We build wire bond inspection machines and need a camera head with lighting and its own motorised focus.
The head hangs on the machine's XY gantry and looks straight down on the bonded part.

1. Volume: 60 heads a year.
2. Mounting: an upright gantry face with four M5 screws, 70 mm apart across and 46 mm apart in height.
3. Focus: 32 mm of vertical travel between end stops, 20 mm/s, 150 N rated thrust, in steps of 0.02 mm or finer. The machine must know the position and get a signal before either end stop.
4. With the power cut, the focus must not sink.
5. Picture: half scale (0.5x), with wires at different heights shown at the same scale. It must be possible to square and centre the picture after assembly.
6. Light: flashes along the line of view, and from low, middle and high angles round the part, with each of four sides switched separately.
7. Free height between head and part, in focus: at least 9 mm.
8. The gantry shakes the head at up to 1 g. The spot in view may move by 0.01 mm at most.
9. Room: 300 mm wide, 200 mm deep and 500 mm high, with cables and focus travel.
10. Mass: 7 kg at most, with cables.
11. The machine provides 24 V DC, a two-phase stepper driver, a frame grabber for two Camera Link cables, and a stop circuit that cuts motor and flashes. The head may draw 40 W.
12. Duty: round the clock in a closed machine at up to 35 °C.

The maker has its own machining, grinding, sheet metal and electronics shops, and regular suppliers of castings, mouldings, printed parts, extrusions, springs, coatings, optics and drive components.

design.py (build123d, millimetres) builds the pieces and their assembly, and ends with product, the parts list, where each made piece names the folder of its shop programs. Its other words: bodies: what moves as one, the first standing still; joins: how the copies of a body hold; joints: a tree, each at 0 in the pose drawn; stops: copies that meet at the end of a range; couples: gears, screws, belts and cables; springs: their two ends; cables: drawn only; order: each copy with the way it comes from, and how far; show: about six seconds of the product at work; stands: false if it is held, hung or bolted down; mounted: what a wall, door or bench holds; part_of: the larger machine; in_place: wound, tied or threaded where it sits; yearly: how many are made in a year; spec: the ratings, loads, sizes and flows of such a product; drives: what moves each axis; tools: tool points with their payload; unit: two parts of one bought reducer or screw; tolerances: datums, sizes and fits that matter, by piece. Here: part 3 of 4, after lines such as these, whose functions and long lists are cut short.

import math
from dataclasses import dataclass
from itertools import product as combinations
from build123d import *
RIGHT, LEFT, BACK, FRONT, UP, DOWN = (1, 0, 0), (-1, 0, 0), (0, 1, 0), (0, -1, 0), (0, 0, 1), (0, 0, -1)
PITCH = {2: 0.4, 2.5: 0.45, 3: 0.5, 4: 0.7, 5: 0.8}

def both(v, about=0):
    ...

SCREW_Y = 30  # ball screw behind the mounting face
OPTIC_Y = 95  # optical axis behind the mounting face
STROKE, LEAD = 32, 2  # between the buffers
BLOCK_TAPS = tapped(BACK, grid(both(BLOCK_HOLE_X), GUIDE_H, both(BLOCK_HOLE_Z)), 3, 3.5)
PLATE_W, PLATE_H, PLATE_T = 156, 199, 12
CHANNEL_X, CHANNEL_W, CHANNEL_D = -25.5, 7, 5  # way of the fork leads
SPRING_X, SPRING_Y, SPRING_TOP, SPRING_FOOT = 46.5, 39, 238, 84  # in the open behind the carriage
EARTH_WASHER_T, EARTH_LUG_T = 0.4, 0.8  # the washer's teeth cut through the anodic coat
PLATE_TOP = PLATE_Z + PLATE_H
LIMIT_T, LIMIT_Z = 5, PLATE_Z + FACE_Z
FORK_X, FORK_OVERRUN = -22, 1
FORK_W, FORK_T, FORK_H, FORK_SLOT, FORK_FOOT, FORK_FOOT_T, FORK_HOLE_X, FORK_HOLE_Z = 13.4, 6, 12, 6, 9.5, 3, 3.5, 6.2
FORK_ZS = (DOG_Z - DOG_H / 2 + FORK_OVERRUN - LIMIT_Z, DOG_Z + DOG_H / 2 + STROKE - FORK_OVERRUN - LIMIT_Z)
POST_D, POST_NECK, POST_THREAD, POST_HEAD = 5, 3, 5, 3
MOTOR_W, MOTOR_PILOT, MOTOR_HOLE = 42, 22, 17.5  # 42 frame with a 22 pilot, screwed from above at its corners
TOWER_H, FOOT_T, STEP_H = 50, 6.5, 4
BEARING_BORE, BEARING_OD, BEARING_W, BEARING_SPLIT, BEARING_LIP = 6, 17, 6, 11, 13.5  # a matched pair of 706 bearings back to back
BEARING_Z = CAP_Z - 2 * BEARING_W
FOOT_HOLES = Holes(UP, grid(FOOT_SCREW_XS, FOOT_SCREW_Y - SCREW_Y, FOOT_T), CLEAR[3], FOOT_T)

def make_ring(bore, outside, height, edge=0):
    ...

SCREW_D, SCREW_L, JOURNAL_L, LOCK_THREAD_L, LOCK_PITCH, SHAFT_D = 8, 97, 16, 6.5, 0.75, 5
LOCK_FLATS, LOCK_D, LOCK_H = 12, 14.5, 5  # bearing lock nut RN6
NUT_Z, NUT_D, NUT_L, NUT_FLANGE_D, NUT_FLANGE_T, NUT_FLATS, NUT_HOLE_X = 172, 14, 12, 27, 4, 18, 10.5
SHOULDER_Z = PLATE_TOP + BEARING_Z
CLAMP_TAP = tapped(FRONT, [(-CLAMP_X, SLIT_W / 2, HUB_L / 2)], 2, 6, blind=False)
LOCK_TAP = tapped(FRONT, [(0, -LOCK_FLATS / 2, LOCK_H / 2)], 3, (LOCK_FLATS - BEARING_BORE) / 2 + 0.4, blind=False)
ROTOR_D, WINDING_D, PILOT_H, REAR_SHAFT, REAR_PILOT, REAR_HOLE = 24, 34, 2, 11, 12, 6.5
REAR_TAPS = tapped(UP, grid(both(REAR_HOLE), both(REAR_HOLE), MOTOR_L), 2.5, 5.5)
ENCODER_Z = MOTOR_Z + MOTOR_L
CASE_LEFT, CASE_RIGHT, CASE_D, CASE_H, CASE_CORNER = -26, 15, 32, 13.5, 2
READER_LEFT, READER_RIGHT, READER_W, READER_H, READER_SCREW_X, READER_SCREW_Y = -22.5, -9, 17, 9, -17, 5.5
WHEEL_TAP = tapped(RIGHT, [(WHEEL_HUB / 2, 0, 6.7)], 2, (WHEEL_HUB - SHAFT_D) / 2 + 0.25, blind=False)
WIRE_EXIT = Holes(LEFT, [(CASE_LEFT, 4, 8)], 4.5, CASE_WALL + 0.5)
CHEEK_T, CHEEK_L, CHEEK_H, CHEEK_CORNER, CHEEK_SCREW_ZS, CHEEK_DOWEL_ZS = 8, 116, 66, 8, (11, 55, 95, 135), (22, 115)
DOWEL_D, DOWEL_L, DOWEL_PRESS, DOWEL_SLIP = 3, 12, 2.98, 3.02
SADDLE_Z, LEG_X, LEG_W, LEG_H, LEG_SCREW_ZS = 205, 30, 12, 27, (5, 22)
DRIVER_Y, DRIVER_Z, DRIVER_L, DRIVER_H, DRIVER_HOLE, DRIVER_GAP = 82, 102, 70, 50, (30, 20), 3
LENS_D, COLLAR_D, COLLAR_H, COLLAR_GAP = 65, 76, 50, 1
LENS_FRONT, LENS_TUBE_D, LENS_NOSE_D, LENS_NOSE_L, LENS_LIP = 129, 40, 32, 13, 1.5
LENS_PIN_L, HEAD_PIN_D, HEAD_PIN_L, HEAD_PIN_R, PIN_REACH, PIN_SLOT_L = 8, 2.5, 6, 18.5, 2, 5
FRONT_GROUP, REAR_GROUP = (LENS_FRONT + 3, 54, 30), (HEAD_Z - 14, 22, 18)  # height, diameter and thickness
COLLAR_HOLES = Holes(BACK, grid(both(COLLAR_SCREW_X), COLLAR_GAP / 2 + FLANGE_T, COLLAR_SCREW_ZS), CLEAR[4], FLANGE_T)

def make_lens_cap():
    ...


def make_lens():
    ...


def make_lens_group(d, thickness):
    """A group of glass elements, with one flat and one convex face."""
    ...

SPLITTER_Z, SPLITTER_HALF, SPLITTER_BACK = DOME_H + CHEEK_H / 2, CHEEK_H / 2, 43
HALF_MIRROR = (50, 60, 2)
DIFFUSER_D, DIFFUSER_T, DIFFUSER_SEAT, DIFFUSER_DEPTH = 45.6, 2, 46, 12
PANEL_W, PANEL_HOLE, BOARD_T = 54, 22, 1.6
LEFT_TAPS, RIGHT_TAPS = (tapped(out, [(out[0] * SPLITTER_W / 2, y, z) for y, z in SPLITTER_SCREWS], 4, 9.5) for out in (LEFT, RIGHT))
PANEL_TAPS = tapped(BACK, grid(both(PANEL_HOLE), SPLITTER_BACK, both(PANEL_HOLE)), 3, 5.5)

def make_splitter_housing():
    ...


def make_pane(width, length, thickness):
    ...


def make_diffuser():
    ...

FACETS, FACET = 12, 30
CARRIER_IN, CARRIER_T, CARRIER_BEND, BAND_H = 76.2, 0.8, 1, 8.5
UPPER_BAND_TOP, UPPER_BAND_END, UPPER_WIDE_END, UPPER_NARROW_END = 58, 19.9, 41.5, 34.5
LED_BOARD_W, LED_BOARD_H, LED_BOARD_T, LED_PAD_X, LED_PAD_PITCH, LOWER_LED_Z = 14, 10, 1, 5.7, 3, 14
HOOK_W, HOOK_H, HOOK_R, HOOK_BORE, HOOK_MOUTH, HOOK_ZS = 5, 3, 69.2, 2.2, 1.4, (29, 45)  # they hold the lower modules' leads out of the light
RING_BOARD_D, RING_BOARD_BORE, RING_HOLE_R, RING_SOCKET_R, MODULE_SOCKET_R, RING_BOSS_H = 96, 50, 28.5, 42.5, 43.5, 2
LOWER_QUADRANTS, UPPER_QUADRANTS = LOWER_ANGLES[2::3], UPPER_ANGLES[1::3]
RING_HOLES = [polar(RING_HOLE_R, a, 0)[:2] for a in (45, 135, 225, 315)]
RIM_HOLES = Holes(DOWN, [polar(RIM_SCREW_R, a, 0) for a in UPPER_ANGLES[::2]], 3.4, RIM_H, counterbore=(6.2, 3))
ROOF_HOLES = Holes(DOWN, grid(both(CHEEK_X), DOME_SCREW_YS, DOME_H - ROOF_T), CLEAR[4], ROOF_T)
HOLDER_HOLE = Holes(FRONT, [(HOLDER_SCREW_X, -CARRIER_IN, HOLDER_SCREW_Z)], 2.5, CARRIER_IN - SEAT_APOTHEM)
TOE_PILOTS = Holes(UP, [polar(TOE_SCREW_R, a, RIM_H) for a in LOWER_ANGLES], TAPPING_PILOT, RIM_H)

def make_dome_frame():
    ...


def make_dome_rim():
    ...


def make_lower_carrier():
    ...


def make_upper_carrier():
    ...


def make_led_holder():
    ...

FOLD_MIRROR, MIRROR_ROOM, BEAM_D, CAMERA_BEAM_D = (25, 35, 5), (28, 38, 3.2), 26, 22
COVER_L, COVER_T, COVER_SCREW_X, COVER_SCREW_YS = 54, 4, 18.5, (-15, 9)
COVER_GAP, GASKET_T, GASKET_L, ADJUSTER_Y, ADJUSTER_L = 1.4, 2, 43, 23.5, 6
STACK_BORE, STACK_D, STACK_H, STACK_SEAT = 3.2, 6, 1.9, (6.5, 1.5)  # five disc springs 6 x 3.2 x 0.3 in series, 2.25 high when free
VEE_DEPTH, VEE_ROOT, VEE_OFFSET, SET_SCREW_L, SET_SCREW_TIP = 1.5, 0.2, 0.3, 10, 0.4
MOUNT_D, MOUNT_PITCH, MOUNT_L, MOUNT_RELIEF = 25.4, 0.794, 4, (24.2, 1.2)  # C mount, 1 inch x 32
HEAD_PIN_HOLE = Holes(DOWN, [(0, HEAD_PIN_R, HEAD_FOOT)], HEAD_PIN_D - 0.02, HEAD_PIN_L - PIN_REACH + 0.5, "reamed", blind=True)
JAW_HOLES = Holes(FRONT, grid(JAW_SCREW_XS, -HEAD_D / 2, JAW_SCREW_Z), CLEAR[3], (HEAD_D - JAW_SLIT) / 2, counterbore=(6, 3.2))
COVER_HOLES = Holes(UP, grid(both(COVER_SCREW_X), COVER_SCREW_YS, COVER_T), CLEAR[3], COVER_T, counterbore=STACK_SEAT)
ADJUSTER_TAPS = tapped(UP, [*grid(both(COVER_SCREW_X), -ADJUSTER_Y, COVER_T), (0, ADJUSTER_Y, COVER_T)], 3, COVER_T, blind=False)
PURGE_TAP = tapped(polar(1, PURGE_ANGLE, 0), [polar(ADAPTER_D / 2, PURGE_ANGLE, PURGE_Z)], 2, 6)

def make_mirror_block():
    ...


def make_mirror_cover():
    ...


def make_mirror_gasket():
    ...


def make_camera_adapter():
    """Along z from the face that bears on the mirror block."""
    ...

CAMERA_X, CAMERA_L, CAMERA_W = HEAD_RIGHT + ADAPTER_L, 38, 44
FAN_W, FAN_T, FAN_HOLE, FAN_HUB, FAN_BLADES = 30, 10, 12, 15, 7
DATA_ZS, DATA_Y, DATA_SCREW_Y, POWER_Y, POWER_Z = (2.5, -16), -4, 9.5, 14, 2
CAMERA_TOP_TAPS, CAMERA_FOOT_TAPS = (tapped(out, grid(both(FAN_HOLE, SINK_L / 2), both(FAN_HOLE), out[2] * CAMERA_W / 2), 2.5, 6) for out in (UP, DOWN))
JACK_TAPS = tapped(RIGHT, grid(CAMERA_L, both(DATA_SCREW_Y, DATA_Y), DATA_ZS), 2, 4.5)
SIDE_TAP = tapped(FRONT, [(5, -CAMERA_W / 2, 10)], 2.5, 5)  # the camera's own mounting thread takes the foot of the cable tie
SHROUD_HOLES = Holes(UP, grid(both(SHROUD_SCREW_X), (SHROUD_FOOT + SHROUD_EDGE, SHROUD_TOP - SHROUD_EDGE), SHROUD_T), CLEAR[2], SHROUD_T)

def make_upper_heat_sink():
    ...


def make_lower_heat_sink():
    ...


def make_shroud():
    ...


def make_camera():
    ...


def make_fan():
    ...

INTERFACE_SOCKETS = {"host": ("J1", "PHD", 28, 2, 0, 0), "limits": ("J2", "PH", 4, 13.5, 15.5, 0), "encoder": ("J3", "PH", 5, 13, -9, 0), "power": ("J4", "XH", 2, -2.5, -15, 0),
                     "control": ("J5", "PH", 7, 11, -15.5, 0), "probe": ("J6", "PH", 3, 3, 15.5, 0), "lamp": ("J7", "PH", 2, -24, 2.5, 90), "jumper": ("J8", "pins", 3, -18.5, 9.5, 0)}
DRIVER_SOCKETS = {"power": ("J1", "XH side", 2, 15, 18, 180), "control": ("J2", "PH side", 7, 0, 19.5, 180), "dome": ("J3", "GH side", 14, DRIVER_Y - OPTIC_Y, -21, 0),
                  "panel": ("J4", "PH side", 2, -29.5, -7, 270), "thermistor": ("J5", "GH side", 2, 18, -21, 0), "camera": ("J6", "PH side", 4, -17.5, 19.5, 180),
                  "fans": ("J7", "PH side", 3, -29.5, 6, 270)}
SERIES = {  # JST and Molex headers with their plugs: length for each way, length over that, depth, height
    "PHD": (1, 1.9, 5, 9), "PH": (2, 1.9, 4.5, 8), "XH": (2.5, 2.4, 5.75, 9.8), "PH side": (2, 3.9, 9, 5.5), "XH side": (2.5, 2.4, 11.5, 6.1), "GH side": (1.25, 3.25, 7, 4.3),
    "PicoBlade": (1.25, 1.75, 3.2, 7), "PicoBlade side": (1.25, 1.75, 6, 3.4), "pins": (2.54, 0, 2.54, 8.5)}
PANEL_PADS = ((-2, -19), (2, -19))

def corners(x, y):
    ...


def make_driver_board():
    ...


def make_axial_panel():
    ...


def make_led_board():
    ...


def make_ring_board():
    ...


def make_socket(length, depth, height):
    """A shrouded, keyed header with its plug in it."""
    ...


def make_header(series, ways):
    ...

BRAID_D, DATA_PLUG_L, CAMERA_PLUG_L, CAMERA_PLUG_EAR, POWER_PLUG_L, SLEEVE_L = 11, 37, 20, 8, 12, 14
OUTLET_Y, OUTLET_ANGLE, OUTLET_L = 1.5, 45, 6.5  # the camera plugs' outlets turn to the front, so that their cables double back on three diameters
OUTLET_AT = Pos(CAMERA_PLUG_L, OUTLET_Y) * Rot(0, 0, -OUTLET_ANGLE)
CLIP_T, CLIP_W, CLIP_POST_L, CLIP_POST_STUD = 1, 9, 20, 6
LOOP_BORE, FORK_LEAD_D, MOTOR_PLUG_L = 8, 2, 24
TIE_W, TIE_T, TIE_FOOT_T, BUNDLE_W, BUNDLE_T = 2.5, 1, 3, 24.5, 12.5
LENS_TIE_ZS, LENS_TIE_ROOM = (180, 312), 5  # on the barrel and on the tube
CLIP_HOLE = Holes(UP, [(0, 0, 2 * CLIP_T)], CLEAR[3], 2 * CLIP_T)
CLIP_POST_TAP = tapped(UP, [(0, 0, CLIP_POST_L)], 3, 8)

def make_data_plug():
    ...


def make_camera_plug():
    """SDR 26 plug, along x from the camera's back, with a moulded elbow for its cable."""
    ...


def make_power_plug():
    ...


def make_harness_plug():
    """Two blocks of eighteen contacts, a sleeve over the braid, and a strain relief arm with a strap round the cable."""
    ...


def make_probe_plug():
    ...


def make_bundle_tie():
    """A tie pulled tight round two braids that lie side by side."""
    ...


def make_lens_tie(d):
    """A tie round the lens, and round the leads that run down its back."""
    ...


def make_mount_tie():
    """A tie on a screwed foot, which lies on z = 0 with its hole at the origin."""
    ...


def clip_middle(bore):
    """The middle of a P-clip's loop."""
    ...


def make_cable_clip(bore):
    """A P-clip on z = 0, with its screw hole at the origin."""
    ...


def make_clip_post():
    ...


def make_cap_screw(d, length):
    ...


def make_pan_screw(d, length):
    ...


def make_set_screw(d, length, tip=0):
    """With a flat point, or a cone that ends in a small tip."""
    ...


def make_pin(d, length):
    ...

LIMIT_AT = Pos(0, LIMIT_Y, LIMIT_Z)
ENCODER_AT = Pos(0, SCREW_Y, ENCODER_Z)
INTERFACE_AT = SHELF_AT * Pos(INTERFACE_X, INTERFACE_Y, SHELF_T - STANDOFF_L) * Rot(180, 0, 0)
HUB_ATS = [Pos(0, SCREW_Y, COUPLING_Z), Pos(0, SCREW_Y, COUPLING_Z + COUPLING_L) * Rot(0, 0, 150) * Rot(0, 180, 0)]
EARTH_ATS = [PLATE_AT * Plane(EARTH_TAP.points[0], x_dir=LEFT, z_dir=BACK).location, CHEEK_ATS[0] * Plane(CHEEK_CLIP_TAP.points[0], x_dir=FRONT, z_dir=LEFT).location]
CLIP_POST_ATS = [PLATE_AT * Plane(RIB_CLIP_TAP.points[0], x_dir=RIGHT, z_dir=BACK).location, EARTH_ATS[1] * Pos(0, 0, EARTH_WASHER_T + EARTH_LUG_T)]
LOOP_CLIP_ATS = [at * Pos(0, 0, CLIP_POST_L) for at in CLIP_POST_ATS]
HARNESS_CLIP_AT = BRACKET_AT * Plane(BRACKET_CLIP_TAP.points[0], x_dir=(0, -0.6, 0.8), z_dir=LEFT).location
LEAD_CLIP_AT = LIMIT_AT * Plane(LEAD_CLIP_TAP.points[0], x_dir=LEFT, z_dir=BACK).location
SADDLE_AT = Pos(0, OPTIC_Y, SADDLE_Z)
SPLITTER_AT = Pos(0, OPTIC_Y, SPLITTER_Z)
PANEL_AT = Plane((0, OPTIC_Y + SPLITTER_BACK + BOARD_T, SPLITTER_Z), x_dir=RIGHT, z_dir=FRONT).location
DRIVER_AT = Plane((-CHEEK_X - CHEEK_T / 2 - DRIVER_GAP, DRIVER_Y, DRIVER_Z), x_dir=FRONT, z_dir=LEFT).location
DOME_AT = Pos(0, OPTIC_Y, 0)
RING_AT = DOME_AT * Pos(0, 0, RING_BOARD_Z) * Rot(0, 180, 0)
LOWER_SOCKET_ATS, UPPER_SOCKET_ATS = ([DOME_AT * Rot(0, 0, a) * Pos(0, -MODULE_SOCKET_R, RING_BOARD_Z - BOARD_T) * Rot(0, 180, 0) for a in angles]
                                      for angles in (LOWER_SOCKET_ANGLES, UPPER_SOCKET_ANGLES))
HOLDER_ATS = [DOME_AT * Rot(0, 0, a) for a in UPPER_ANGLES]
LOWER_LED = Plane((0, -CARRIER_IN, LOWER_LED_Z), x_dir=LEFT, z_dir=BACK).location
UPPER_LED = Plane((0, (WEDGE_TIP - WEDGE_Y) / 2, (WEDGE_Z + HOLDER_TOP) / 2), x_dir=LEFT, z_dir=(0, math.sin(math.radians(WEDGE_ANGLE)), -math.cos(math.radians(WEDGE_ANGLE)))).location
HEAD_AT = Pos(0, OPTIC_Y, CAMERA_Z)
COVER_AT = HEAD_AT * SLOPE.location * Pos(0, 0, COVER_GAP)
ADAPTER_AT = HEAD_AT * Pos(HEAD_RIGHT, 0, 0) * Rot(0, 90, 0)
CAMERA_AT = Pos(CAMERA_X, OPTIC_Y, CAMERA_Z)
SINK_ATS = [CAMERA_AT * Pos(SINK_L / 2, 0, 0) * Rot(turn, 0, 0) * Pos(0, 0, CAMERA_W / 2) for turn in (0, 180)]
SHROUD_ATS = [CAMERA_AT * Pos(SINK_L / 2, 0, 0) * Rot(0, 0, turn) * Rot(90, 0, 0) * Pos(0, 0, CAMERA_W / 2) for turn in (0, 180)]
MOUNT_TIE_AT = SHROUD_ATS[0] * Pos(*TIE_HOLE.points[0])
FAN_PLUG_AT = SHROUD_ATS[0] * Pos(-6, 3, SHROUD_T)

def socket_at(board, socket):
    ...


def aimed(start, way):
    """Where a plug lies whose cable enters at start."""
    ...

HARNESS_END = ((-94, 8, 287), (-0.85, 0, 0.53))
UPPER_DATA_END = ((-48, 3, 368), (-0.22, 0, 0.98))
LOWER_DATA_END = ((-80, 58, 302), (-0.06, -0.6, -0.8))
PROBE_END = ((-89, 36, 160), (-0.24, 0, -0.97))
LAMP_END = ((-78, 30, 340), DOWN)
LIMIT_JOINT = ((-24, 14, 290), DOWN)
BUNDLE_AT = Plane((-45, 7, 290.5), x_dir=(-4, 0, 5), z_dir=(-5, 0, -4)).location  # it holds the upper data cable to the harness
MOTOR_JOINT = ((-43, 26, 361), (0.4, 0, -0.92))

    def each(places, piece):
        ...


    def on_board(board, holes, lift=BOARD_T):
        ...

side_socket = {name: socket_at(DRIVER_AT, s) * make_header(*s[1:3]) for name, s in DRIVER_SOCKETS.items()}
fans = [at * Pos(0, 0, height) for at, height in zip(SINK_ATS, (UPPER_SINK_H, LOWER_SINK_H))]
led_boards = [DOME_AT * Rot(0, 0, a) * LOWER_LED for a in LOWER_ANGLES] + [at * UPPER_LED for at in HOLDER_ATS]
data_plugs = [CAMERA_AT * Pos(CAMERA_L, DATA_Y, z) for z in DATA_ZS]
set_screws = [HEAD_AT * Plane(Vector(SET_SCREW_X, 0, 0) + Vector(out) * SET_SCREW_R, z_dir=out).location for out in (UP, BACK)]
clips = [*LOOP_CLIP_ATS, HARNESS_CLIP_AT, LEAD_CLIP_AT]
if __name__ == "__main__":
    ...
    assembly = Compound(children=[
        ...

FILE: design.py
        SADDLE_AT * Pos(0, PIN_REACH - LENS_D / 2, LEG_H / 2) * Rot(90, 0, 0) * make_pin(DOWEL_D, LENS_PIN_L),  # Lens pin-1
        SADDLE_AT * make_lens(),  # Lens barrel-1
        Pos(0, OPTIC_Y, FRONT_GROUP[0]) * make_lens_group(*FRONT_GROUP[1:]),  # Front lens group-1
        Pos(0, OPTIC_Y, REAR_GROUP[0]) * make_lens_group(*REAR_GROUP[1:]),  # Rear lens group-1
        SADDLE_AT * make_lens_cap(),  # Lens cap-1
        *each(COLLAR_HOLES.seats(SADDLE_AT), make_cap_screw(4, 30)),  # Collar screw

        SPLITTER_AT * make_splitter_housing(),  # Splitter housing-1
        SPLITTER_AT * Rot(45, 0, 0) * make_pane(*HALF_MIRROR),  # Half mirror-1
        SPLITTER_AT * Pos(0, SPLITTER_BACK - DIFFUSER_DEPTH, 0) * Rot(-90, 0, 0) * make_diffuser(),  # Diffuser-1
        PANEL_AT * make_axial_panel(),  # Axial panel-1
        *each(PANEL_TAPS.seats(SPLITTER_AT, BOARD_T), make_pan_screw(3, 6)),  # Panel screw
        *each(LEFT_TAPS.seats(SPLITTER_AT, CHEEK_T) + RIGHT_TAPS.seats(SPLITTER_AT, CHEEK_T), make_cap_screw(4, 16)),  # Splitter screw
        DRIVER_AT * make_driver_board(),  # Driver board-1
        *each(on_board(DRIVER_AT, corners(*DRIVER_HOLE), -DRIVER_GAP), make_ring(3.2, 6, DRIVER_GAP)),  # Driver spacer
        *each(on_board(DRIVER_AT, corners(*DRIVER_HOLE)), make_pan_screw(3, 10)),  # Driver screw
        side_socket["power"],  # Power side socket-1
        side_socket["control"],  # Control side socket-1
        side_socket["dome"],  # Dome side socket-1
        side_socket["panel"],  # Panel side socket-1
        side_socket["thermistor"],  # Thermistor side socket-1
        side_socket["camera"],  # Camera side socket-1
        side_socket["fans"],  # Fan side socket-1

        DOME_AT * make_dome_frame(),  # Dome frame-1
        *each(ROOF_HOLES.seats(DOME_AT), make_ring(4.3, 9, 0.8)),  # Dome washer
        *each(ROOF_HOLES.seats(DOME_AT, 0.8), make_cap_screw(4, 12)),  # Dome screw
        RING_AT * make_ring_board(),  # Ring board-1
        RING_AT * Pos(-RING_SOCKET_R, 0, 0) * Rot(180, 0, 90) * make_header("PicoBlade", 14),  # Ring socket-1
        *each(UPPER_SOCKET_ATS, make_header("PicoBlade side", 3)),  # Upper module socket
        *each(LOWER_SOCKET_ATS, make_header("PicoBlade side", 4)),  # Lower module socket
        *each(on_board(RING_AT, RING_HOLES), make_pan_screw(2.2, 6.5)),  # Ring screw
        *each(HOLDER_ATS, make_led_holder()),  # LED holder
        *each([HOLDER_HOLE.seats(at)[0] for at in HOLDER_ATS], make_pan_screw(2.2, 9.5)),  # Holder screw
        *each(led_boards, make_led_board()),  # LED board
        *each([DOME_AT * Rot(0, 0, a) for a in LOWER_QUADRANTS], make_lower_carrier()),  # Lower carrier
        *each([DOME_AT * Rot(0, 0, a) for a in UPPER_QUADRANTS], make_upper_carrier()),  # Upper carrier
        DOME_AT * make_dome_rim(),  # Dome rim-1
        *each(TOE_PILOTS.seats(DOME_AT, CARRIER_T), make_pan_screw(2.2, 6.5)),  # Carrier screw
        *each(RIM_HOLES.seats(DOME_AT), make_pan_screw(2.9, 13)),  # Rim screw
        DOME_AT * Rot(0, 0, FACET / 2) * Pos(-2, 1.5 - CARRIER_IN, UPPER_BAND_TOP) * make_pane(10, 2.4, 4),  # Thermistor-1

        HEAD_AT * make_mirror_block(),  # Mirror block-1
        *each(JAW_HOLES.seats(HEAD_AT), make_cap_screw(3, 30)),  # Jaw screw
        HEAD_PIN_HOLE.seats(HEAD_AT, PIN_REACH - HEAD_PIN_L)[0] * make_pin(HEAD_PIN_D, HEAD_PIN_L),  # Head pin-1
        COVER_AT * Pos(0, 0, -COVER_GAP) * make_mirror_gasket(),  # Mirror gasket-1
        COVER_AT * make_mirror_cover(),  # Mirror cover-1
        COVER_AT * Rot(0, 180, 0) * make_pane(*FOLD_MIRROR),  # Folding mirror-1
        *each(ADJUSTER_TAPS.seats(COVER_AT, ADJUSTER_L - COVER_T - COVER_GAP), make_set_screw(3, ADJUSTER_L)),  # Adjusting screw
        *each(COVER_HOLES.seats(COVER_AT), make_ring(STACK_BORE, STACK_D, STACK_H)),  # Disc spring stack
        *each(COVER_HOLES.seats(COVER_AT, STACK_H), make_cap_screw(3, 10)),  # Cover screw
        ADAPTER_AT * make_camera_adapter(),  # Camera adapter-1
        PURGE_TAP.seats(ADAPTER_AT)[0] * make_pan_screw(2, 5),  # Purge screw-1
        *each(set_screws, make_set_screw(4, SET_SCREW_L, SET_SCREW_TIP)),  # Set screw
        CAMERA_AT * make_camera(),  # Camera-1
        SINK_ATS[0] * make_upper_heat_sink(),  # Upper heat sink-1
        SINK_ATS[1] * make_lower_heat_sink(),  # Lower heat sink-1
        *each(fans, make_fan()),  # Fan
        *each(on_board(fans[0], corners(FAN_HOLE, FAN_HOLE), FAN_T), make_cap_screw(2.5, 20)),  # Upper fan screw
        *each(on_board(fans[1], corners(FAN_HOLE, FAN_HOLE), FAN_T), make_cap_screw(2.5, 30)),  # Lower fan screw
        *each(SHROUD_ATS, make_shroud()),  # Shroud
        *each([seat for at in SHROUD_ATS for seat in SHROUD_HOLES.seats(at)], make_pan_screw(2, 5)),  # Shroud screw
        *each(data_plugs, make_camera_plug()),  # Camera plug
        *each(JACK_TAPS.seats(CAMERA_AT, CAMERA_PLUG_EAR), make_cap_screw(2, 12)),  # Jack screw
        CAMERA_AT * Pos(CAMERA_L, POWER_Y, POWER_Z) * Rot(0, 90, 0) * make_power_plug(),  # Power plug-1
        MOUNT_TIE_AT * make_mount_tie(),  # Mount tie-1
        MOUNT_TIE_AT * Pos(0, 0, TIE_FOOT_T) * make_pan_screw(2.5, 8),  # Tie screw-1
        FAN_PLUG_AT * make_socket(7, 6, 4),  # Fan plug-1
        Pos(0, OPTIC_Y, LENS_TIE_ZS[0]) * make_lens_tie(LENS_D),  # Barrel tie-1
        Pos(0, OPTIC_Y, LENS_TIE_ZS[1]) * make_lens_tie(LENS_TUBE_D),  # Tube tie-1
        *each(CLIP_POST_ATS, make_clip_post()),  # Clip post
        *each(LOOP_CLIP_ATS, make_cable_clip(LOOP_BORE)),  # Cable clip
        HARNESS_CLIP_AT * make_cable_clip(BRAID_D),  # Harness clip-1
        LEAD_CLIP_AT * make_cable_clip(FORK_LEAD_D),  # Lead clip-1
        *each([CLIP_HOLE.seats(at)[0] for at in clips], make_cap_screw(3, 6)),  # Clip screw

        aimed(*HARNESS_END) * make_harness_plug(),  # Harness plug-1
        *each([aimed(*UPPER_DATA_END), aimed(*LOWER_DATA_END)], make_data_plug()),  # Data plug
        aimed(*PROBE_END) * Rot(0, 0, 180) * make_probe_plug(),  # Probe plug-1
        aimed(*LAMP_END) * make_socket(9, 5, 9),  # Lamp plug-1
        aimed(*LIMIT_JOINT) * make_socket(5, 9, 14),  # Limit plug-1
        aimed(*MOTOR_JOINT) * make_socket(7, 7, MOTOR_PLUG_L),  # Motor plug-1
        BUNDLE_AT * make_bundle_tie(),  # Bundle tie-1
    ])

# ---------------------------------------------------------------- product
ALUMINIUM, SHEET_ALUMINIUM, STAINLESS = "aluminium 6061-T6", "aluminium 5052-H32", "stainless steel 304"
BLACK, CLEAR_ANODISED, BRIGHT, BLACK_PLASTIC = "#17171b anodised aluminium", "#b4b8c2 anodised aluminium", "aluminium", "#1c1c20 plastic"
MADE = {
    "Main plate": (ALUMINIUM, BLACK), "Limit plate": (ALUMINIUM, BLACK), "Motor bracket": (ALUMINIUM, BLACK), "Bearing cap": (ALUMINIUM, BLACK),
    "Bearing spacer": ("stainless steel 303", "stainless steel"), "Encoder housing": (ALUMINIUM, CLEAR_ANODISED), "Encoder lid": (ALUMINIUM, CLEAR_ANODISED), "Shelf": (ALUMINIUM, BLACK),
    "Tie lug": (STAINLESS, "stainless steel"), "Balance spring": ("spring steel", "steel"), "Carriage": (ALUMINIUM, BLACK), "Nut block": (ALUMINIUM, BLACK),
    "Stop dog": (ALUMINIUM, BLACK), "Flag": (STAINLESS, "stainless steel"), "Cheek": (ALUMINIUM, BLACK), "Lens saddle": (ALUMINIUM, "#55555a anodised aluminium"),
    "Lens cap": (ALUMINIUM, "#55555a anodised aluminium"), "Splitter housing": (ALUMINIUM, BLACK), "Diffuser": ("acrylic", "white plastic"),
    "Dome frame": ("PA12", BLACK_PLASTIC), "Dome rim": ("PA12", "#2c2c31 plastic"), "Lower carrier": (SHEET_ALUMINIUM, "#e6e2d4 paint"),
    "Upper carrier": (SHEET_ALUMINIUM, "#e6e2d4 paint"), "LED holder": (ALUMINIUM, BRIGHT), "Mirror block": (ALUMINIUM, BLACK), "Mirror cover": (ALUMINIUM, BLACK),
    "Mirror gasket": ("foam", "#141416 rubber"), "Camera adapter": (ALUMINIUM, "#8a8a88 anodised aluminium"), "Upper heat sink": (ALUMINIUM, BLACK), "Lower heat sink": (ALUMINIUM, BLACK), "Shroud": (SHEET_ALUMINIUM, BLACK),
    "Interface board": ("FR4", "green"), "Driver board": ("FR4", "green"), "Ring board": ("FR4", "white"), "LED board": ("FR4", "white"), "Axial panel": ("FR4", "white"),
}

# The gantry shakes the head, so screws in metal are set with medium thread locker. The earth screw and the screws at the optics get none. Nor do those through the forks
# and the reader, whose polycarbonate it would crack: they have a nylon patch and a washer, and take 0.12 and 0.06 Nm, which is 11 MPa. The bearing cap's screws take 0.4 Nm
FASTENERS = {  # standard and count
    "Rail screw": ("ISO4762 M3x8", 12), "Fork screw": ("ISO4762 M2.5x8", 4), "Fork washer": ("ISO7089 M2.5", 4), "Face screw": ("ISO10642 M3x10", 4), "Lug screw": ("ISO4762 M3x6", 4),
    "Earth screw": ("ISO4762 M3x6", 1), "Foot screw": ("ISO4762 M3x12", 3), "Bearing cap screw": ("ISO4762 M3x10", 4), "Lock screw": ("ISO4026 M3x3", 1),
    "Coupling screw": ("ISO4762 M2x6", 2), "Motor screw": ("ISO4762 M3x10", 4), "Encoder housing screw": ("ISO4762 M2.5x8", 4), "Reader screw": ("ISO4762 M2x12", 2),
    "Reader washer": ("ISO7089 M2", 2), "Shelf screw": ("ISO4762 M2x12", 4), "Standoff": ("STANDOFF M2.5x6", 4), "Interface screw": ("ISO7045 M2.5x6", 4),
    "Block screw": ("ISO4762 M3x8", 16), "Dog screw": ("ISO4762 M3x12", 2), "Nut screw": ("ISO4762 M3x10", 2), "Nut block screw": ("ISO4762 M4x16", 2), "Dowel": ("ISO2338 3x12", 8),
    "Carriage screw": ("ISO4762 M4x12", 12), "Saddle screw": ("ISO4762 M4x35", 2), "Lens pin": ("ISO2338 3x8", 1), "Head pin": ("ISO2338 2.5x6", 1), "Collar screw": ("ISO4762 M4x30", 4),
    "Panel screw": ("ISO7045 M3x6", 4), "Splitter screw": ("ISO4762 M4x16", 4), "Driver screw": ("ISO7045 M3x10", 4), "Dome washer": ("ISO7089 M4", 4), "Dome screw": ("ISO4762 M4x12", 4),
    "Ring screw": ("TAPPING 2.2x6.5", 4), "Holder screw": ("TAPPING 2.2x9.5", FACETS), "Carrier screw": ("TAPPING 2.2x6.5", FACETS), "Rim screw": ("TAPPING 2.9x13", 6),
    "Jaw screw": ("ISO4762 M3x30", 2), "Cover screw": ("ISO4762 M3x10", 4), "Adjusting screw": ("ISO4026 M3x6", 3), "Purge screw": ("ISO7045 M2x5", 1),
    "Upper fan screw": ("ISO4762 M2.5x20", 4), "Lower fan screw": ("ISO4762 M2.5x30", 4), "Shroud screw": ("ISO7045 M2x5", 8), "Tie screw": ("ISO7045 M2.5x8", 1),
    "Jack screw": ("ISO4762 M2x12", 4), "Wheel screw": ("ISO4026 M2x3", 1), "Clip screw": ("ISO4762 M3x6", 4),
}
GUIDE, BALL_SCREW = "linear guide MGN12, rail 150 with two MGN12C blocks", "ball screw 8 x 2 with flanged nut SFK0802"
BEARING = "angular contact ball bearing 706 6x17x6, matched pair DB with light preload"
MOTOR = "flange stepper motor 42 x 60 with through holes on a 35 square and a pilot at each end, two-phase, 1.8 deg, 24 V 1.7 A, 0.45 Nm, detent 0.02 Nm, double shaft"
COUPLING, ENCODER = "jaw coupling 14 x 22 with clamp hubs, bores 5", "optical encoder kit 1000 lines with index, 5 V"
LENS = "telecentric lens 0.5x, working distance 140, back focus 90, with keyed barrel"


def unit(name, material, finish, grams, threads=()):
    return {"bought": name, "material": material, "finish": finish, "grams": grams, **({"threads": list(threads)} if threads else {})}


def header(name, grams, finish=BLACK_PLASTIC):
    return unit(f"{name} header with plug", "PA6", finish, grams)


def male(d, pitch, z0, z1):
    return [{"male": True, "d": d, "pitch": pitch, "from": [0, 0, z0], "to": [0, 0, z1]}]


BOUGHT = {
    "Rail": unit(GUIDE, "steel", "stainless steel", 98), "Guide block": unit(GUIDE, "steel", "stainless steel", 34, BLOCK_TAPS.threads()),
    "Ball screw": unit(BALL_SCREW, "steel", "steel", 42, male(BEARING_BORE, LOCK_PITCH, JOURNAL_L, JOURNAL_L + LOCK_THREAD_L)), "Ball nut": unit(BALL_SCREW, "steel", "steel", 22),
    "Lock nut": unit("bearing lock nut RN6, M6 x 0.75", "steel", "blackened steel", 4, [
        *LOCK_TAP.threads(), {"male": False, "d": BEARING_BORE, "pitch": LOCK_PITCH, "from": [0, 0, 0], "to": [0, 0, LOCK_H]}]),
    "Bearing outer ring": unit(BEARING, "steel", "steel", 4), "Bearing inner ring": unit(BEARING, "steel", "steel", 2),
    "Coupling hub": unit(COUPLING, "aluminium", BRIGHT, 3, CLAMP_TAP.threads()), "Coupling spider": unit(COUPLING, "TPU", "#2a6fd0 plastic", 1),
    "Motor flange": unit(MOTOR, "aluminium", BRIGHT, 45), "Motor stator": unit(MOTOR, "steel", "#151517 paint", 310),
    "Motor end cap": unit(MOTOR, "aluminium", BRIGHT, 45, REAR_TAPS.threads()), "Motor rotor": unit(MOTOR, "steel", "steel", 100),
    "Encoder wheel": unit(ENCODER, "aluminium", BRIGHT, 2, WHEEL_TAP.threads()), "Encoder reader": unit(ENCODER, "PC", BLACK_PLASTIC, 3),
    "Limit fork": unit("fork light barrier 24 V, slot 6, NPN", "PC", BLACK_PLASTIC, 3), "Buffer": unit("polyurethane push-in buffer 7 x 3 with barbed stem", "TPU", "#c9a227 rubber", 0.2),
    "Long spring post": unit("grooved spring post 5 x 30 with M3 stud", "stainless steel", "stainless steel", 4.7, male(POST_NECK, PITCH[3], 0, -POST_THREAD)),
    "Short spring post": unit("grooved spring post 5 x 9 with M3 stud", "stainless steel", "stainless steel", 1.5, male(POST_NECK, PITCH[3], 0, -POST_THREAD)),
    "Set screw": unit("set screw with cone point ISO 4027 M4 x 10", "stainless steel", "stainless steel", 0.7, male(4, PITCH[4], 0, -SET_SCREW_L)),
    "Disc spring stack": unit("five disc springs DIN 2093 6 x 3.2 x 0.3 in series", "spring steel", "blackened steel", 0.24),
    "Lens barrel": unit(LENS, "aluminium", "#4a4a4e anodised aluminium", 680), "Front lens group": unit(LENS, "glass", "clear", 190), "Rear lens group": unit(LENS, "glass", "clear", 20),
    "Half mirror": unit("plate beam splitter 50 x 60 x 2, 50/50", "glass", "clear", 15), "Folding mirror": unit("front surface mirror 25 x 35 x 5", "glass", "chrome", 11),
    "Camera": unit("area scan camera, C mount, Camera Link, 24 V 6 W", "aluminium", BLACK, 160, [
        *CAMERA_TOP_TAPS.threads(), *CAMERA_FOOT_TAPS.threads(), *SIDE_TAP.threads(), *JACK_TAPS.threads(),
        {"male": False, "d": MOUNT_D, "pitch": MOUNT_PITCH, "from": [0, 0, 0], "to": [MOUNT_L + 1.5, 0, 0]}]),
    "Fan": unit("fan 30 x 30 x 10, 24 V 1 W, with open-collector stall alarm", "PBT", BLACK_PLASTIC, 8), "Thermistor": unit("thermistor 10k, potted", "epoxy", BLACK_PLASTIC, 0.3),
    "Driver spacer": unit("spacer 6 x 3.2 x 3", "brass", "nickel", 0.5), "Earth lug": unit("ring terminal M3", "copper", "tin", 0.5),
    "Host socket": header("JST PHD 28-way", 2.5), "Limit socket": header("JST PH 4-way", 0.5), "Encoder socket": header("JST PH 5-way", 0.6),
    "Power socket": header("JST XH 2-way", 0.6), "Control socket": header("JST PH 7-way", 0.8), "Probe socket": header("JST PH 3-way", 0.4),
    "Lamp socket": header("JST PH 2-way", 0.3), "Power side socket": header("JST XH 2-way side", 0.7), "Control side socket": header("JST PH 7-way side", 1.1),
    "Dome side socket": header("JST GH 14-way side", 0.8), "Panel side socket": header("JST PH 2-way side", 0.5), "Thermistor side socket": header("JST GH 2-way side", 0.2),
    "Camera side socket": header("JST PH 4-way side", 0.7), "Fan side socket": header("JST PH 3-way side", 0.6), "Ring socket": header("Molex PicoBlade 14-way", 0.8),
    "Upper module socket": header("Molex PicoBlade 3-way side", 0.15), "Lower module socket": header("Molex PicoBlade 4-way side", 0.2),
    "Write jumper": unit("pin header 3-way with jumper", "PA6", "#8c2a2e plastic", 0.3), "Camera plug": unit("Camera Link plug SDR 26 with 45 deg outlet", "PVC", "#2c2c34 plastic", 14),
    "Power plug": unit("push-pull plug 6-way", "brass", BLACK_PLASTIC, 6), "Fan plug": unit("wire-to-wire plug 3-way", "PA6", "#b8392e plastic", 0.5),
    "Harness plug": unit("multi-pole plug 36-way with strain relief", "PA6", "#4a4a4e plastic", 24), "Data plug": unit("Camera Link plug", "PVC", "#34343c plastic", 22),
    "Probe plug": unit("angled plug M8 3-way", "TPU", "#74c49a plastic", 6), "Lamp plug": unit("wire plug 2-way", "PA6", "white plastic", 0.5),
    "Limit plug": unit("wire-to-wire plug 4-way, 2 mm pitch", "PA6", "#d8d49a plastic", 1), "Motor plug": unit("latching wire-to-wire plug 2 x 2, 3 mm pitch, 5 A", "PA6", BLACK_PLASTIC, 2),
    **{name: unit("cable tie 2.5", "PA6", BLACK_PLASTIC, grams) for name, grams in (("Bundle tie", 0.3), ("Barrel tie", 0.6), ("Tube tie", 0.4))},
    "Mount tie": unit("cable tie 2.5 with screw foot", "PA6", "#3a3a3e plastic", 0.6), "Cable clip": unit("P-clip 8", "PA6", BLACK_PLASTIC, 0.5),
    "Harness clip": unit("P-clip 11", "PA6", BLACK_PLASTIC, 0.6), "Lead clip": unit("P-clip 2", "PA6", BLACK_PLASTIC, 0.3),
    "Clip post": unit("hexagon spacer M3 x 20, male and female", "steel", "zinc steel", 4, male(3, PITCH[3], 0, -CLIP_POST_STUD) + CLIP_POST_TAP.threads()),
    "Earth washer": unit("serrated washer DIN 6798 A 3.2", "stainless steel", "stainless steel", 0.06),
}
COUNTS = {**{name: count for name, (_, count) in FASTENERS.items()}, "LED holder": FACETS, "LED board": 2 * FACETS,
          **dict.fromkeys(("Guide block", "Driver spacer", "Lower carrier", "Upper carrier", "Lower module socket", "Upper module socket", "Disc spring stack"), 4),
          **dict.fromkeys(("Rail", "Buffer", "Limit fork", "Balance spring", "Long spring post", "Short spring post", "Tie lug", "Bearing outer ring", "Bearing inner ring", "Coupling hub",
                           "Cheek", "Set screw", "Fan", "Shroud", "Camera plug", "Data plug", "Cable clip", "Clip post", "Earth washer", "Earth lug"), 2)}


def copies(*names):
    """All copies of these pieces; a name with a number stands for itself."""
    return [c for n in names for c in ([n] if n[-1].isdigit() or n[0] == "@" else [f"{n}-{k + 1}" for k in range(COUNTS.get(n, 1))])]


def put(way, travel, *names):
    return {"put": copies(*names), "from": list(way), "travel": travel}


def group(name, first, *steps):
    return {"group": name, "steps": [{"put": copies(*first)}, *steps]}


def spot(at, x=0, y=0, z=0):
    return [round(v, 2) for v in (at * Pos(x, y, z)).position]


def way(at, x=0, y=0, z=0):
    return [round(b - a, 2) for a, b in zip(spot(at), spot(at, x, y, z))]


def run(body, *points):
    """Points of a cable on one body; a pair is a point and the cable's direction there."""
    return [[body, *map(list, p)] if len(p) == 2 else [body, list(p)] for p in points]


def cable(d, finish, *runs):
    return {"d": d, "finish": finish, "through": [point for points in runs for point in points]}


def flipped(end):
    return end[0], [-v for v in end[1]]


def top_plug(name):
    """Where a lead leaves a socket of the interface board."""
    socket = INTERFACE_SOCKETS[name]
    return spot(socket_at(INTERFACE_AT, socket), z=SERIES[socket[1]][3]), DOWN


def side_plug(at, series):
    """Where a lead leaves a side socket."""
    _, _, depth, height = SERIES[series]
    return spot(at, 0, -depth / 2, height * 0.4), way(at, y=-1)


def driver_plug(name):
    return side_plug(socket_at(DRIVER_AT, DRIVER_SOCKETS[name]), DRIVER_SOCKETS[name][1])


def motor_lead(x, y):
    """From the top of the motor's terminal box, in an arch, to the plug that hangs beside it."""
    end = spot(aimed(*MOTOR_JOINT), x, y)
    return run("frame", ((-30 + x, end[1], ENCODER_Z), UP), ((-37, end[1], 372 + x), LEFT), (end, MOTOR_JOINT[1]))


def clipped(body, at, bore, heading, x=0, z=0):
    """A lead's way through a P-clip, off its middle by x and z."""
    reach, _, middle = clip_middle(bore)
    return run(body, *[(spot(at, reach + x, heading * y, middle + z), way(at, y=heading)) for y in both(CLIP_W / 2)])


def rolling_loop(side, back):
    """Down from the clip on the plate's rib, round a U, and up through the clip on the cheek. The U's bottom follows the slide at half its speed; it is drawn on the slide."""
    fixed, moving = clipped("frame", LOOP_CLIP_ATS[0], LOOP_BORE, 1, side, back), clipped("slide", LOOP_CLIP_ATS[1], LOOP_BORE, 1, back, -side)
    (x0, y0, _), (x1, y1, z) = fixed[-1][1], moving[0][1]
    return fixed + run("slide", ((x0, y0, z), DOWN), ((round((x0 + x1) / 2, 1), round((y0 + y1) / 2, 1), round(z - (y1 - y0) / 2, 1)), BACK)) + moving


def down_the_lens(x, d):
    """Down the lens's back, under both ties."""
    tube, collar, barrel = (round(OPTIC_Y + (across + d) / 2 + 0.2, 1) for across in (LENS_TUBE_D, COLLAR_D, LENS_D))
    return run("slide", ((x, tube, LENS_TIE_ZS[1]), DOWN), (x, tube + 4, 289), (x, collar - 1, 267), ((x, collar + 0.5, 250), DOWN), ((x, collar + 0.5, 207), DOWN), ((x, barrel, LENS_TIE_ZS[0]), DOWN))


def fork_lead(z, side, *passing):
    """From a fork, along the floor of the pocket and of the channel, where it is bedded in silicone, to the limit plug."""
    x, y = CHANNEL_X + side, PLATE_T - CHANNEL_D / 2
    return run("frame", (spot(LIMIT_AT, FORK_X - FORK_W / 2, LIMIT_T + 2, z), LEFT)) + [p for points in passing for p in points] + run(
        "frame", ((x, y, 190), UP), ((x, y, PLATE_TOP + 4), UP), (spot(aimed(*LIMIT_JOINT), 0, side, 14), UP))


def module_wiring(angles, board, end, link, lead, socket, pins):
    """String and return pass outside the dome's wall from board to board, and are bridged at the far end; with the drain they run from the near end to the module's socket.
    The ways are given for the front facet."""
    def on_facet(angle, side, points, across=0, up=0):
        return [spot(DOME_AT * Rot(0, 0, angle), side * (x + across), y, z + up) for x, y, z in points]

    def pad(angle, side, row, lift=CORE_D / 2):
        return spot(DOME_AT * Rot(0, 0, angle) * board, -side * LED_PAD_X, row * LED_PAD_PITCH, LED_BOARD_T + lift)

    near, far = angles[::-end][0], angles[::end][0]
    wires = [run("slide", pad(far, -end, STRING), pad(far, -end, RETURN / 2, 1.5), pad(far, -end, RETURN))]
    for row in (STRING, RETURN, DRAIN):
        plug = side_plug(socket * Pos((pins.index(row) - (len(pins) - 1) / 2) * SERIES["PicoBlade side"][0], 0, 0), "PicoBlade side")
        wires.append(run("slide", pad(near, end, row), *on_facet(near, end, lead, across=-row * CORE_D), flipped(plug)))
    for row, (a, b) in combinations((STRING, RETURN), zip(angles, angles[1:])):
        wires.append(run("slide", pad(a, 1, row), *on_facet(a, 1, link, up=row * CORE_D), *on_facet(b, -1, link[-2::-1], up=row * CORE_D), pad(b, -1, row)))
    return [cable(CORE_D, "black rubber", points) for points in wires]


CORE_D, STRING, RETURN, DRAIN = 0.7, 0, -1, 1  # a module's cores, and the row of pads that each goes to
# The cores in a module's plug from pin 1: 24 V, sink, 0 V. A lower module's lead starts at its string's anode, an upper one's at its cathode
LOWER_PINS, UPPER_PINS = (STRING, RETURN, DRAIN, None), (RETURN, STRING, DRAIN)
LOWER_LINK, LOWER_LEAD = ((10, -74.1, 16.5), (15, -73.6, 19), (19.5, -72.8, 20)), ((6, -69, 17), (2, -68.6, 24), *[(0, -HOOK_R, z + HOOK_H / 2) for z in HOOK_ZS], (3, -63, 51.5), (6, -55, 52.5))
UPPER_LINK, UPPER_LEAD = ((9.5, -67.5, 44.5), (11.5, -72, 46), (14.5, -74.8, 47), (20, -74.8, 47)), ((6, -61, 46), (-1, -55, 51.5))
BRAID, BLACK_LEAD, GREY_LEAD, EARTH_LEAD = "#c9c7b2 fabric", "#2a2a2c rubber", "#6e7073 rubber", "#c6cf3a rubber"
FAN_WIRES = ((-1.1, "#8c2a2e rubber"), (0, BLACK_LEAD), (1.1, "#d8d8d8 rubber"))
MOTOR_WIRES = zip(corners(1.5, 1.5), ("#c8781e rubber", "#6b3a1e rubber", "#b8392e rubber", "#d8c02a rubber"))
CAMERA_PLUGS = [(spot(CAMERA_AT * Pos(CAMERA_L, DATA_Y, z) * OUTLET_AT, OUTLET_L), way(OUTLET_AT, 1)) for z in DATA_ZS]
EARTH_ENDS = [(spot(at, 0, 10, EARTH_WASHER_T + 1.5), way(at, y=-1)) for at in EARTH_ATS]
EARTH_SLEEVE_END = ((-73, 41, 197), (-0.4, -0.5, -0.8))

# Supply and signals. The host holds the 24 V supply, the stepper driver, the frame grabber and the stop circuit, which cuts the motor phases and the FLASH pair.
#   The harness plug has 36 poles: 28 for J1 of the interface board, 4 for the motor, and one each for the motor's screen, the harness's screen and earth; one is spare.
#   24 V, 1.2 A from the host, on two poles of J1 with three for the return, and there split by fuses:
#     slide, F1 1.5 A, J4 > power lead > driver board: light, 0.65 A in a flash; its F1 0.5 A, J6 > grey lead > camera, 0.25 A; its F2 0.25 A, J7 > fans, 0.1 A;
#     sensors, F2 0.5 A > J2 forks, J6 probe lead, J7 lamp lead;
#     logic, F3 0.25 A > step-down converter, 5 V 0.2 A with 0.3 W of loss, for encoder, line driver, line receiver and calibration memory.
#   Motor, two phases, wired for 1.7 A and run at 0.6 A: host's driver > a screened quad in the harness > latching motor plug > motor. The phases cross no board.
#   Encoder A, B, Z: J3 > RS-422 driver > three twisted pairs > host. Home and limit fork, 24 V: J2 > harness > host. The jumper J8 write-protects the calibration memory.
#   Lighting: SER, SRCK, RCK and FLASH come as RS-422 pairs to a receiver that leaves the light off without them, and go by J5 > control lead to the driver's registers.
#     The driver sinks a constant 50 mA from each of 13 channels: 3 tiers x 4 quadrants by the dome lead and the ring board, and the axial panel by its own lead.
#     A string takes 17.1 to 19.5 V and its sink needs 2.8 V, of the 22.8 to 25.2 V. Flashes fill a tenth of the time at most, and their length sets the light.
#   The dome's thermistor and the stall alarms of both fans come back by the control lead.
#   Earth: the harness's yellow-green core is screwed to the plate's left rib, and a strap goes on from there to the left cheek. The dome lead and a core of each
#     module's lead tie the carriers to 0 V, which the host bonds to earth.
#   The power lead, the control lead and the strap flex with the focus: high-flex cable in a rolling U of radius 34, 8.5 diameters, clipped at both ends.
#   Camera data: two Camera Link cables to the frame grabber, laid on a radius of about three diameters. One rides with the slide; the other hangs in a U from
#     beside the lens forward to the bundle's tie
CABLES = [
    cable(BRAID_D, BRAID, run("slide", CAMERA_PLUGS[0], (122, 71, 372), (121, 50, 370), (108, 33, 368), (88, 27, 367), (66, 33.5, 367.5), (50, 47.5, 366), (33, 58, 365), (15, 63, 365), (-6, 65, 358),
                              (-24, 67, 345), (-34, 75, 333), (-39, 89, 317), (-41, 98, 299), (-43, 102, 277), (-49, 98, 258)),
          run("frame", (-59, 86, 244), (-70, 68, 240), (-77, 50, 245), (-77, 33, 258), (-68, 21, 270), (-54, 13, 278), (-36, 5, 290.5), (-27, 2, 310), (-29, 2, 331), (-39, 3, 349), UPPER_DATA_END)),
    cable(BRAID_D, BRAID, run("slide", CAMERA_PLUGS[1], (124.5, 75, 350.5), (129, 59.5, 343.5), (125, 43, 338.5), (113, 29, 338), (96, 22.5, 342), (79.5, 25.5, 348.5), (67.5, 36.5, 355.5),
                              (58.5, 53.5, 361.5), (47.5, 63, 367), (33, 66.5, 373), (14, 64.5, 378), (-4.5, 64, 377), (-22, 64, 371.5), (-38, 64, 364), (-56, 64, 355), (-70, 64, 343), (-79, 65, 324),
                              LOWER_DATA_END)),
    cable(BRAID_D, BRAID, run("frame", top_plug("host"), (-47, 38, 351), (-34, 45, 326)), clipped("frame", HARNESS_CLIP_AT, BRAID_D, -1),
          run("frame", (-41, 10, 299), (-51, 7, 294), (-67, 9, 283), ((-82, 8, 280.5), LEFT), (spot(aimed(*HARNESS_END), z=SLEEVE_L / 2), HARNESS_END[1]))),
    cable(4, GREY_LEAD, run("slide", (spot(CAMERA_AT, CAMERA_L + POWER_PLUG_L, POWER_Y, POWER_Z), RIGHT), (111, 99, 380), (106, 83, 387), (95, 73, 385), (80, 63, 379), (64, 58, 374),
                            ((50, 55.5, 372.5), LEFT), (33, 58, 373.5), (14, 59.5, 371.5), (-8, 61, 367), (-23, 65, 361), (-31, 80, 355), (-27, 101, 344), (-11, 115, 330)),
          down_the_lens(-1.2, 4), run("slide", (-14, 129, 162), (-34, 116, 152), (-42, 103, 141), flipped(driver_plug("camera")))),
    cable(2.5, BLACK_LEAD, run("slide", (spot(FAN_PLUG_AT, z=4), FRONT), (57, 63, 373.5), ((50, 61, 373.5), LEFT), (41, 60.5, 376.5), (30, 59, 377.5), (14, 58, 374.5), (-8, 59, 370),
                               (-24, 60, 364), (-33, 68, 357), (-35, 85, 354), (-29, 104, 347), (-8, 120, 334)),
          down_the_lens(2, 2.5), run("slide", (-8, 134, 158), (-28, 141, 140), (-42, 139, 122), (-43, 128, 109), flipped(driver_plug("fans")))),
    *[cable(1, colour, run("slide", (spot(FAN_PLUG_AT, x, 3, 2), UP), (66 + x, 69.5, 388), (73 + x, 70.5, 399), ((74 + x, OPTIC_Y - FAN_W / 2, 404), BACK))) for x, colour in FAN_WIRES],
    *[cable(1, colour, run("slide", (spot(FAN_PLUG_AT, x, -3, 2), DOWN), (70 + x, 70, 350), (73 + x, 70, 335), ((64 + x, OPTIC_Y - FAN_W / 2, 329), BACK))) for x, colour in FAN_WIRES],
    *[cable(1.3, colour, motor_lead(*place)) for place, colour in MOTOR_WIRES],
    cable(4, BLACK_LEAD, run("frame", (spot(aimed(*MOTOR_JOINT), z=MOTOR_PLUG_L), MOTOR_JOINT[1]), (-30, 29, 329), (-29, 36, 321), (-31, 42, 320))),
    cable(2, BLACK_LEAD, run("frame", top_plug("encoder"), (-38, 45, 362), (-32, 44, 363), (-32, 38, 370), ((CASE_LEFT, 34, 372), RIGHT), (spot(ENCODER_AT, READER_LEFT, *WIRE_EXIT.points[0][1:]), RIGHT))),
    cable(2.5, BLACK_LEAD, run("frame", top_plug("limits"), (-37, 18, 355), (-26, 17, 336), (-23.5, 16, 316), LIMIT_JOINT)),
    cable(FORK_LEAD_D, GREY_LEAD, fork_lead(FORK_ZS[0], -1.2, run("frame", ((-35, 12, 119), UP)), clipped("frame", LEAD_CLIP_AT, FORK_LEAD_D, 1), run("frame", (-37.5, 11.1, 155), (-36.5, 11.1, 167)))),
    cable(FORK_LEAD_D, GREY_LEAD, fork_lead(FORK_ZS[1], 1.2, run("frame", ((-35, 11.1, 158.5), UP), (-33, 11.1, 168)))),
    cable(4, BLACK_LEAD, run("frame", top_plug("power"), (-54, 46, 351), (-55, 44, 334), (-54, 44, 316), (-50, 44, 296), (-49.5, 44, 270), (-53.5, 44, 243), (-66, 47, 218)), rolling_loop(-2, 0),
          run("slide", (-63, 111, 151), (-54, 89, 162), (-44.5, 70, 147), flipped(driver_plug("power")))),
    cable(4, BLACK_LEAD, run("frame", top_plug("control"), (-48, 51, 355), (-55, 50, 335), (-54, 49, 316), (-50, 48.5, 296), (-49.5, 48.5, 270), (-53, 49, 243), (-60, 49, 218)), rolling_loop(2, 0),
          run("slide", (-57, 111, 145), (-51, 96, 151), (-44.5, 84, 140), flipped(driver_plug("control")))),
    cable(3.5, BLACK_LEAD, run("frame", top_plug("probe"), (-52, 22, 353), (-55, 27, 336), (-54, 34, 317), (-50, 38.5, 297), (-49.5, 39, 270), (-54.5, 39, 243), (-69, 39, 224), (-75.5, 38, 202), PROBE_END)),
    cable(4, "#8f9698 rubber", run("frame", top_plug("lamp"), LAMP_END)),
    cable(2, BLACK_LEAD, run("frame", (spot(socket_at(INTERFACE_AT, INTERFACE_SOCKETS["host"]), -5, 0, 12), DOWN), (-55.5, 37, 352), (-55, 38, 335), (-54, 39.5, 317), (-53, 41.5, 297), (-51.5, 41.5, 270),
                             (-56, 41.5, 243), (-68, 43, 222), EARTH_SLEEVE_END)),
    cable(2, EARTH_LEAD, run("frame", EARTH_SLEEVE_END, (-80, 31, 188), (-82, 28, 178), (-77, 26, 170), EARTH_ENDS[0])),
    cable(2, BLACK_LEAD, run("frame", flipped(EARTH_ENDS[0]), (-72.5, 31, 173), (-68, 36, 181), (-66, 36.5, 193), (-64.5, 41.5, 198)), rolling_loop(0, -2.7),
          run("slide", (-58, 123, 140), (-46, 127, 145), EARTH_ENDS[1])),
    cable(4, GREY_LEAD, run("slide", driver_plug("dome"), (-47, 104, 66), (-48, 126, 66), (-41, 153, 66), (0, 163, 66), (40, 154, 69), (46, 128, 78), (43, 105, 80),
                            (spot(RING_AT, -RING_SOCKET_R, 0, -SERIES["PicoBlade"][3]), DOWN))),
    cable(2.5, BLACK_LEAD, run("slide", driver_plug("panel"), (-42, 143, 93), (-33, 155, 87), (-10, 155, 79), (spot(PANEL_AT, 0, PANEL_PADS[0][1], 0), FRONT))),
    cable(3.5, "#8f9092 rubber", run("slide", driver_plug("thermistor"), (-44, 54, 66), (-42, 38, 64), (-32, 27, 61), (-17, 20, 61.5), (-3, 18.5, 65), (8, 19, 68),
                                     (spot(DOME_AT * Rot(0, 0, FACET / 2), -2, 1.5 - CARRIER_IN, UPPER_BAND_TOP + 4), DOWN))),
    *[wire for a, at in zip(LOWER_QUADRANTS, LOWER_SOCKET_ATS) for wire in module_wiring([a - FACET, a, a + FACET], LOWER_LED, -1, LOWER_LINK, LOWER_LEAD, at, LOWER_PINS)],
    *[wire for a, at in zip(UPPER_QUADRANTS, UPPER_SOCKET_ATS) for wire in module_wiring([a - FACET, a, a + FACET], UPPER_LED, 1, UPPER_LINK, UPPER_LEAD, at, UPPER_PINS)],
]

INTERFACE_PLUGS = ("Host socket", "Limit socket", "Encoder socket", "Power socket", "Control socket", "Probe socket", "Lamp socket", "Write jumper")
DRIVER_PLUGS = ("Power side socket", "Control side socket", "Dome side socket", "Panel side socket", "Thermistor side socket", "Camera side socket", "Fan side socket")
MODULE_PLUGS = ("Upper module socket", "Lower module socket")
LOWER_BOARDS = [[f"LED board-{(3 * q + k + 1) % FACETS + 1}" for k in range(3)] for q in range(4)]
UPPER_BOARDS = [f"LED board-{FACETS + k + 1}" for k in range(FACETS)]
CARRIAGE_PINS, SPLITTER_DOWELS = copies("Dowel")[:4], copies("Dowel")[4:]
CLAMP_WAYS = [[b - a for a, b in zip(spot(at), spot(at, y=-1))] for at in HUB_ATS]

product = {
    "name": "Wire bond inspection camera head with focus slide",
    "yearly": 60,
    "part_of": "wire bond inspection machine",
    "stands": False,
    "mounted": ["Main plate-1"],
    "pieces": {
        **{name: {"folder": name.lower().replace(" ", "_"), "material": material, "finish": finish} for name, (material, finish) in MADE.items()},
        **{name: {"bought": standard, "finish": "blackened steel" if name in ("Shelf screw", "Cover screw", "Jaw screw") else "stainless steel"} for name, (standard, _) in FASTENERS.items()},
        **BOUGHT,
    },
    "bodies": {
        "frame": ["Main plate-1"],
        "slide": copies(
            "Carriage", "Guide block", "Block screw", "Flag", "Stop dog", "Dog screw", "Short spring post", "Ball nut", "Nut block", "Nut screw", "Nut block screw",
            "Dowel", "Cheek", "Lens saddle", "Carriage screw", "Saddle screw", "Lens pin", "Lens barrel", "Front lens group", "Rear lens group", "Lens cap", "Collar screw",
            "Splitter housing", "Half mirror", "Diffuser", "Axial panel", "Panel screw", "Splitter screw", "Driver board", "Driver spacer", "Driver screw", *DRIVER_PLUGS,
            "Dome frame", "Dome washer", "Dome screw", "Ring board", "Ring socket", *MODULE_PLUGS, "Ring screw", "LED holder", "Holder screw", "LED board", "Lower carrier",
            "Carrier screw", "Upper carrier", "Dome rim", "Rim screw", "Thermistor", "Mirror block", "Head pin", "Jaw screw", "Mirror gasket", "Mirror cover", "Folding mirror",
            "Adjusting screw", "Disc spring stack", "Cover screw", "Camera adapter", "Purge screw", "Set screw", "Camera", "Upper heat sink", "Lower heat sink", "Fan",
            "Upper fan screw", "Lower fan screw", "Shroud", "Shroud screw", "Camera plug", "Jack screw", "Power plug", "Mount tie", "Tie screw", "Fan plug", "Barrel tie", "Tube tie",
            "Earth washer-2", "Earth lug-2", "Clip post-2", "Cable clip-2", "Clip screw-2", "Data plug-2"),
        "spindle": copies("Ball screw", "Bearing inner ring", "Bearing spacer", "Lock nut", "Lock screw", "Coupling hub", "Coupling spider", "Coupling screw", "Motor rotor", "Encoder wheel", "Wheel screw"),
    },
    "joins": [
        *[[c, "Limit plate-1", "snap"] for c in copies("Buffer")],
        *[[c, "Shelf-1", "press"] for c in copies("Standoff")],  # self-clinching: their heads sink into the sheet
        *[[c, "Carriage-1", "press"] for c in CARRIAGE_PINS], *[[c, "Splitter housing-1", "press"] for c in SPLITTER_DOWELS],
        ["Lens pin-1", "Lens saddle-1", "press"], ["Head pin-1", "Mirror block-1", "press"],
        ["Coupling hub-1", "Ball screw-1", "clamp"], ["Coupling hub-2", "Motor rotor-1", "clamp"],
        ["Lens cap-1", "Lens barrel-1", "clamp"], ["Mirror block-1", "Lens barrel-1", "clamp"],
        ["Half mirror-1", "Splitter housing-1", "glue"], ["Diffuser-1", "Splitter housing-1", "glue"], ["Folding mirror-1", "Mirror cover-1", "glue"],
        # Only a socket's header is soldered; its plug, drawn with it as one piece, pulls out
        *[[c, "Interface board-1", "solder"] for c in copies(*INTERFACE_PLUGS)],
        *[[c, "Driver board-1", "solder"] for c in copies(*DRIVER_PLUGS)],
        *[[c, "Ring board-1", "solder"] for c in copies("Ring socket", *MODULE_PLUGS)],
        # The LED boards and holders are bonded with silver-filled epoxy on bare metal, which carries off their heat and earths the carriers
        *[[c, carrier, "glue"] for carrier, boards in zip(copies("Lower carrier"), LOWER_BOARDS) for c in boards],
        *[[c, holder, "glue"] for c, holder in zip(UPPER_BOARDS, copies("LED holder"))],
        *[[c, f"Upper carrier-{k // 3 + 1}", "glue"] for k, c in enumerate(copies("LED holder"))],
        ["Thermistor-1", "Dome frame-1", "glue"],
        ["Power plug-1", "Camera-1", "press"],  # it latches in its socket and lets go when its sleeve is pulled
        ["Fan plug-1", "Shroud-1", "glue"],  # only its fixed half is stuck on
        ["Barrel tie-1", "Lens barrel-1", "tie"], ["Tube tie-1", "Lens barrel-1", "tie"],
    ],
    "joints": [
        {"name": "focus", "type": "slide", "on": "frame", "moves": "slide", "at": [0, SCREW_Y, NUT_Z], "axis": list(UP), "range": [0, STROKE]},
        {"name": "spindle", "type": "hinge", "on": "frame", "moves": "spindle", "at": [0, SCREW_Y, SHOULDER_Z + BEARING_W], "axis": list(UP)},
    ],
    "stops": [{"joint": "focus", "at": 0, "between": ["Stop dog-1", "Buffer-1"]}, {"joint": "focus", "at": STROKE, "between": ["Stop dog-1", "Buffer-2"]}],
    "couples": [{"follows": "spindle", "drive": "focus", "ratio": -360 / LEAD, "between": ["Ball screw-1", "Ball nut-1"], "unit": True}],
    "springs": [{"copy": c, "from": ["frame", [x, SPRING_Y, SPRING_TOP - POST_D / 2]], "to": ["slide", [x, SPRING_Y, SPRING_FOOT + POST_D / 2]]}
                for c, x in zip(copies("Balance spring"), both(SPRING_X))],
    # At 0.6 A the motor gives 0.14 Nm, which is 400 N at the nut. Unpowered, its detent of 0.02 Nm holds the 0.006 Nm that the springs leave over
    "drives": [{"joint": "focus", "by": ["Motor stator-1", "Motor rotor-1"], "rated": 150, "peak": 400, "speed": 20, "brake": False}],
    "tools": [{"on": "Dome rim-1", "at": [0, OPTIC_Y, 0], "payload_kg": 0}],
    "tolerances": {"Motor bracket": {
        "general": "ISO 2768-mK", "datums": [[0, MOTOR_HOLE, TOWER_H], [0, 0, BEARING_Z + BEARING_W], list(FOOT_HOLES.points[0])],
        "features": [{"at": [0, MOTOR_PILOT / 2, TOWER_H - PILOT_H], "size": "H7", "position": 0.03, "ra": 0.8}]}},
    "cables": CABLES,
    "order": [
        {"put": ["Main plate-1"]},
        put(BACK, 30, "Rail"), put(BACK, 20, "Rail screw"),
        group("limits", ["Limit plate"], put(UP, 12, "Buffer-1"), put(DOWN, 12, "Buffer-2"), put(BACK, 20, "Limit fork"), put(BACK, 20, "Fork washer"), put(BACK, 20, "Fork screw"),
              put(BACK, 20, "Lead clip"), put(BACK, 20, "Clip screw-4")),
        put(BACK, 30, "@limits"), put(FRONT, 15, "Face screw"),
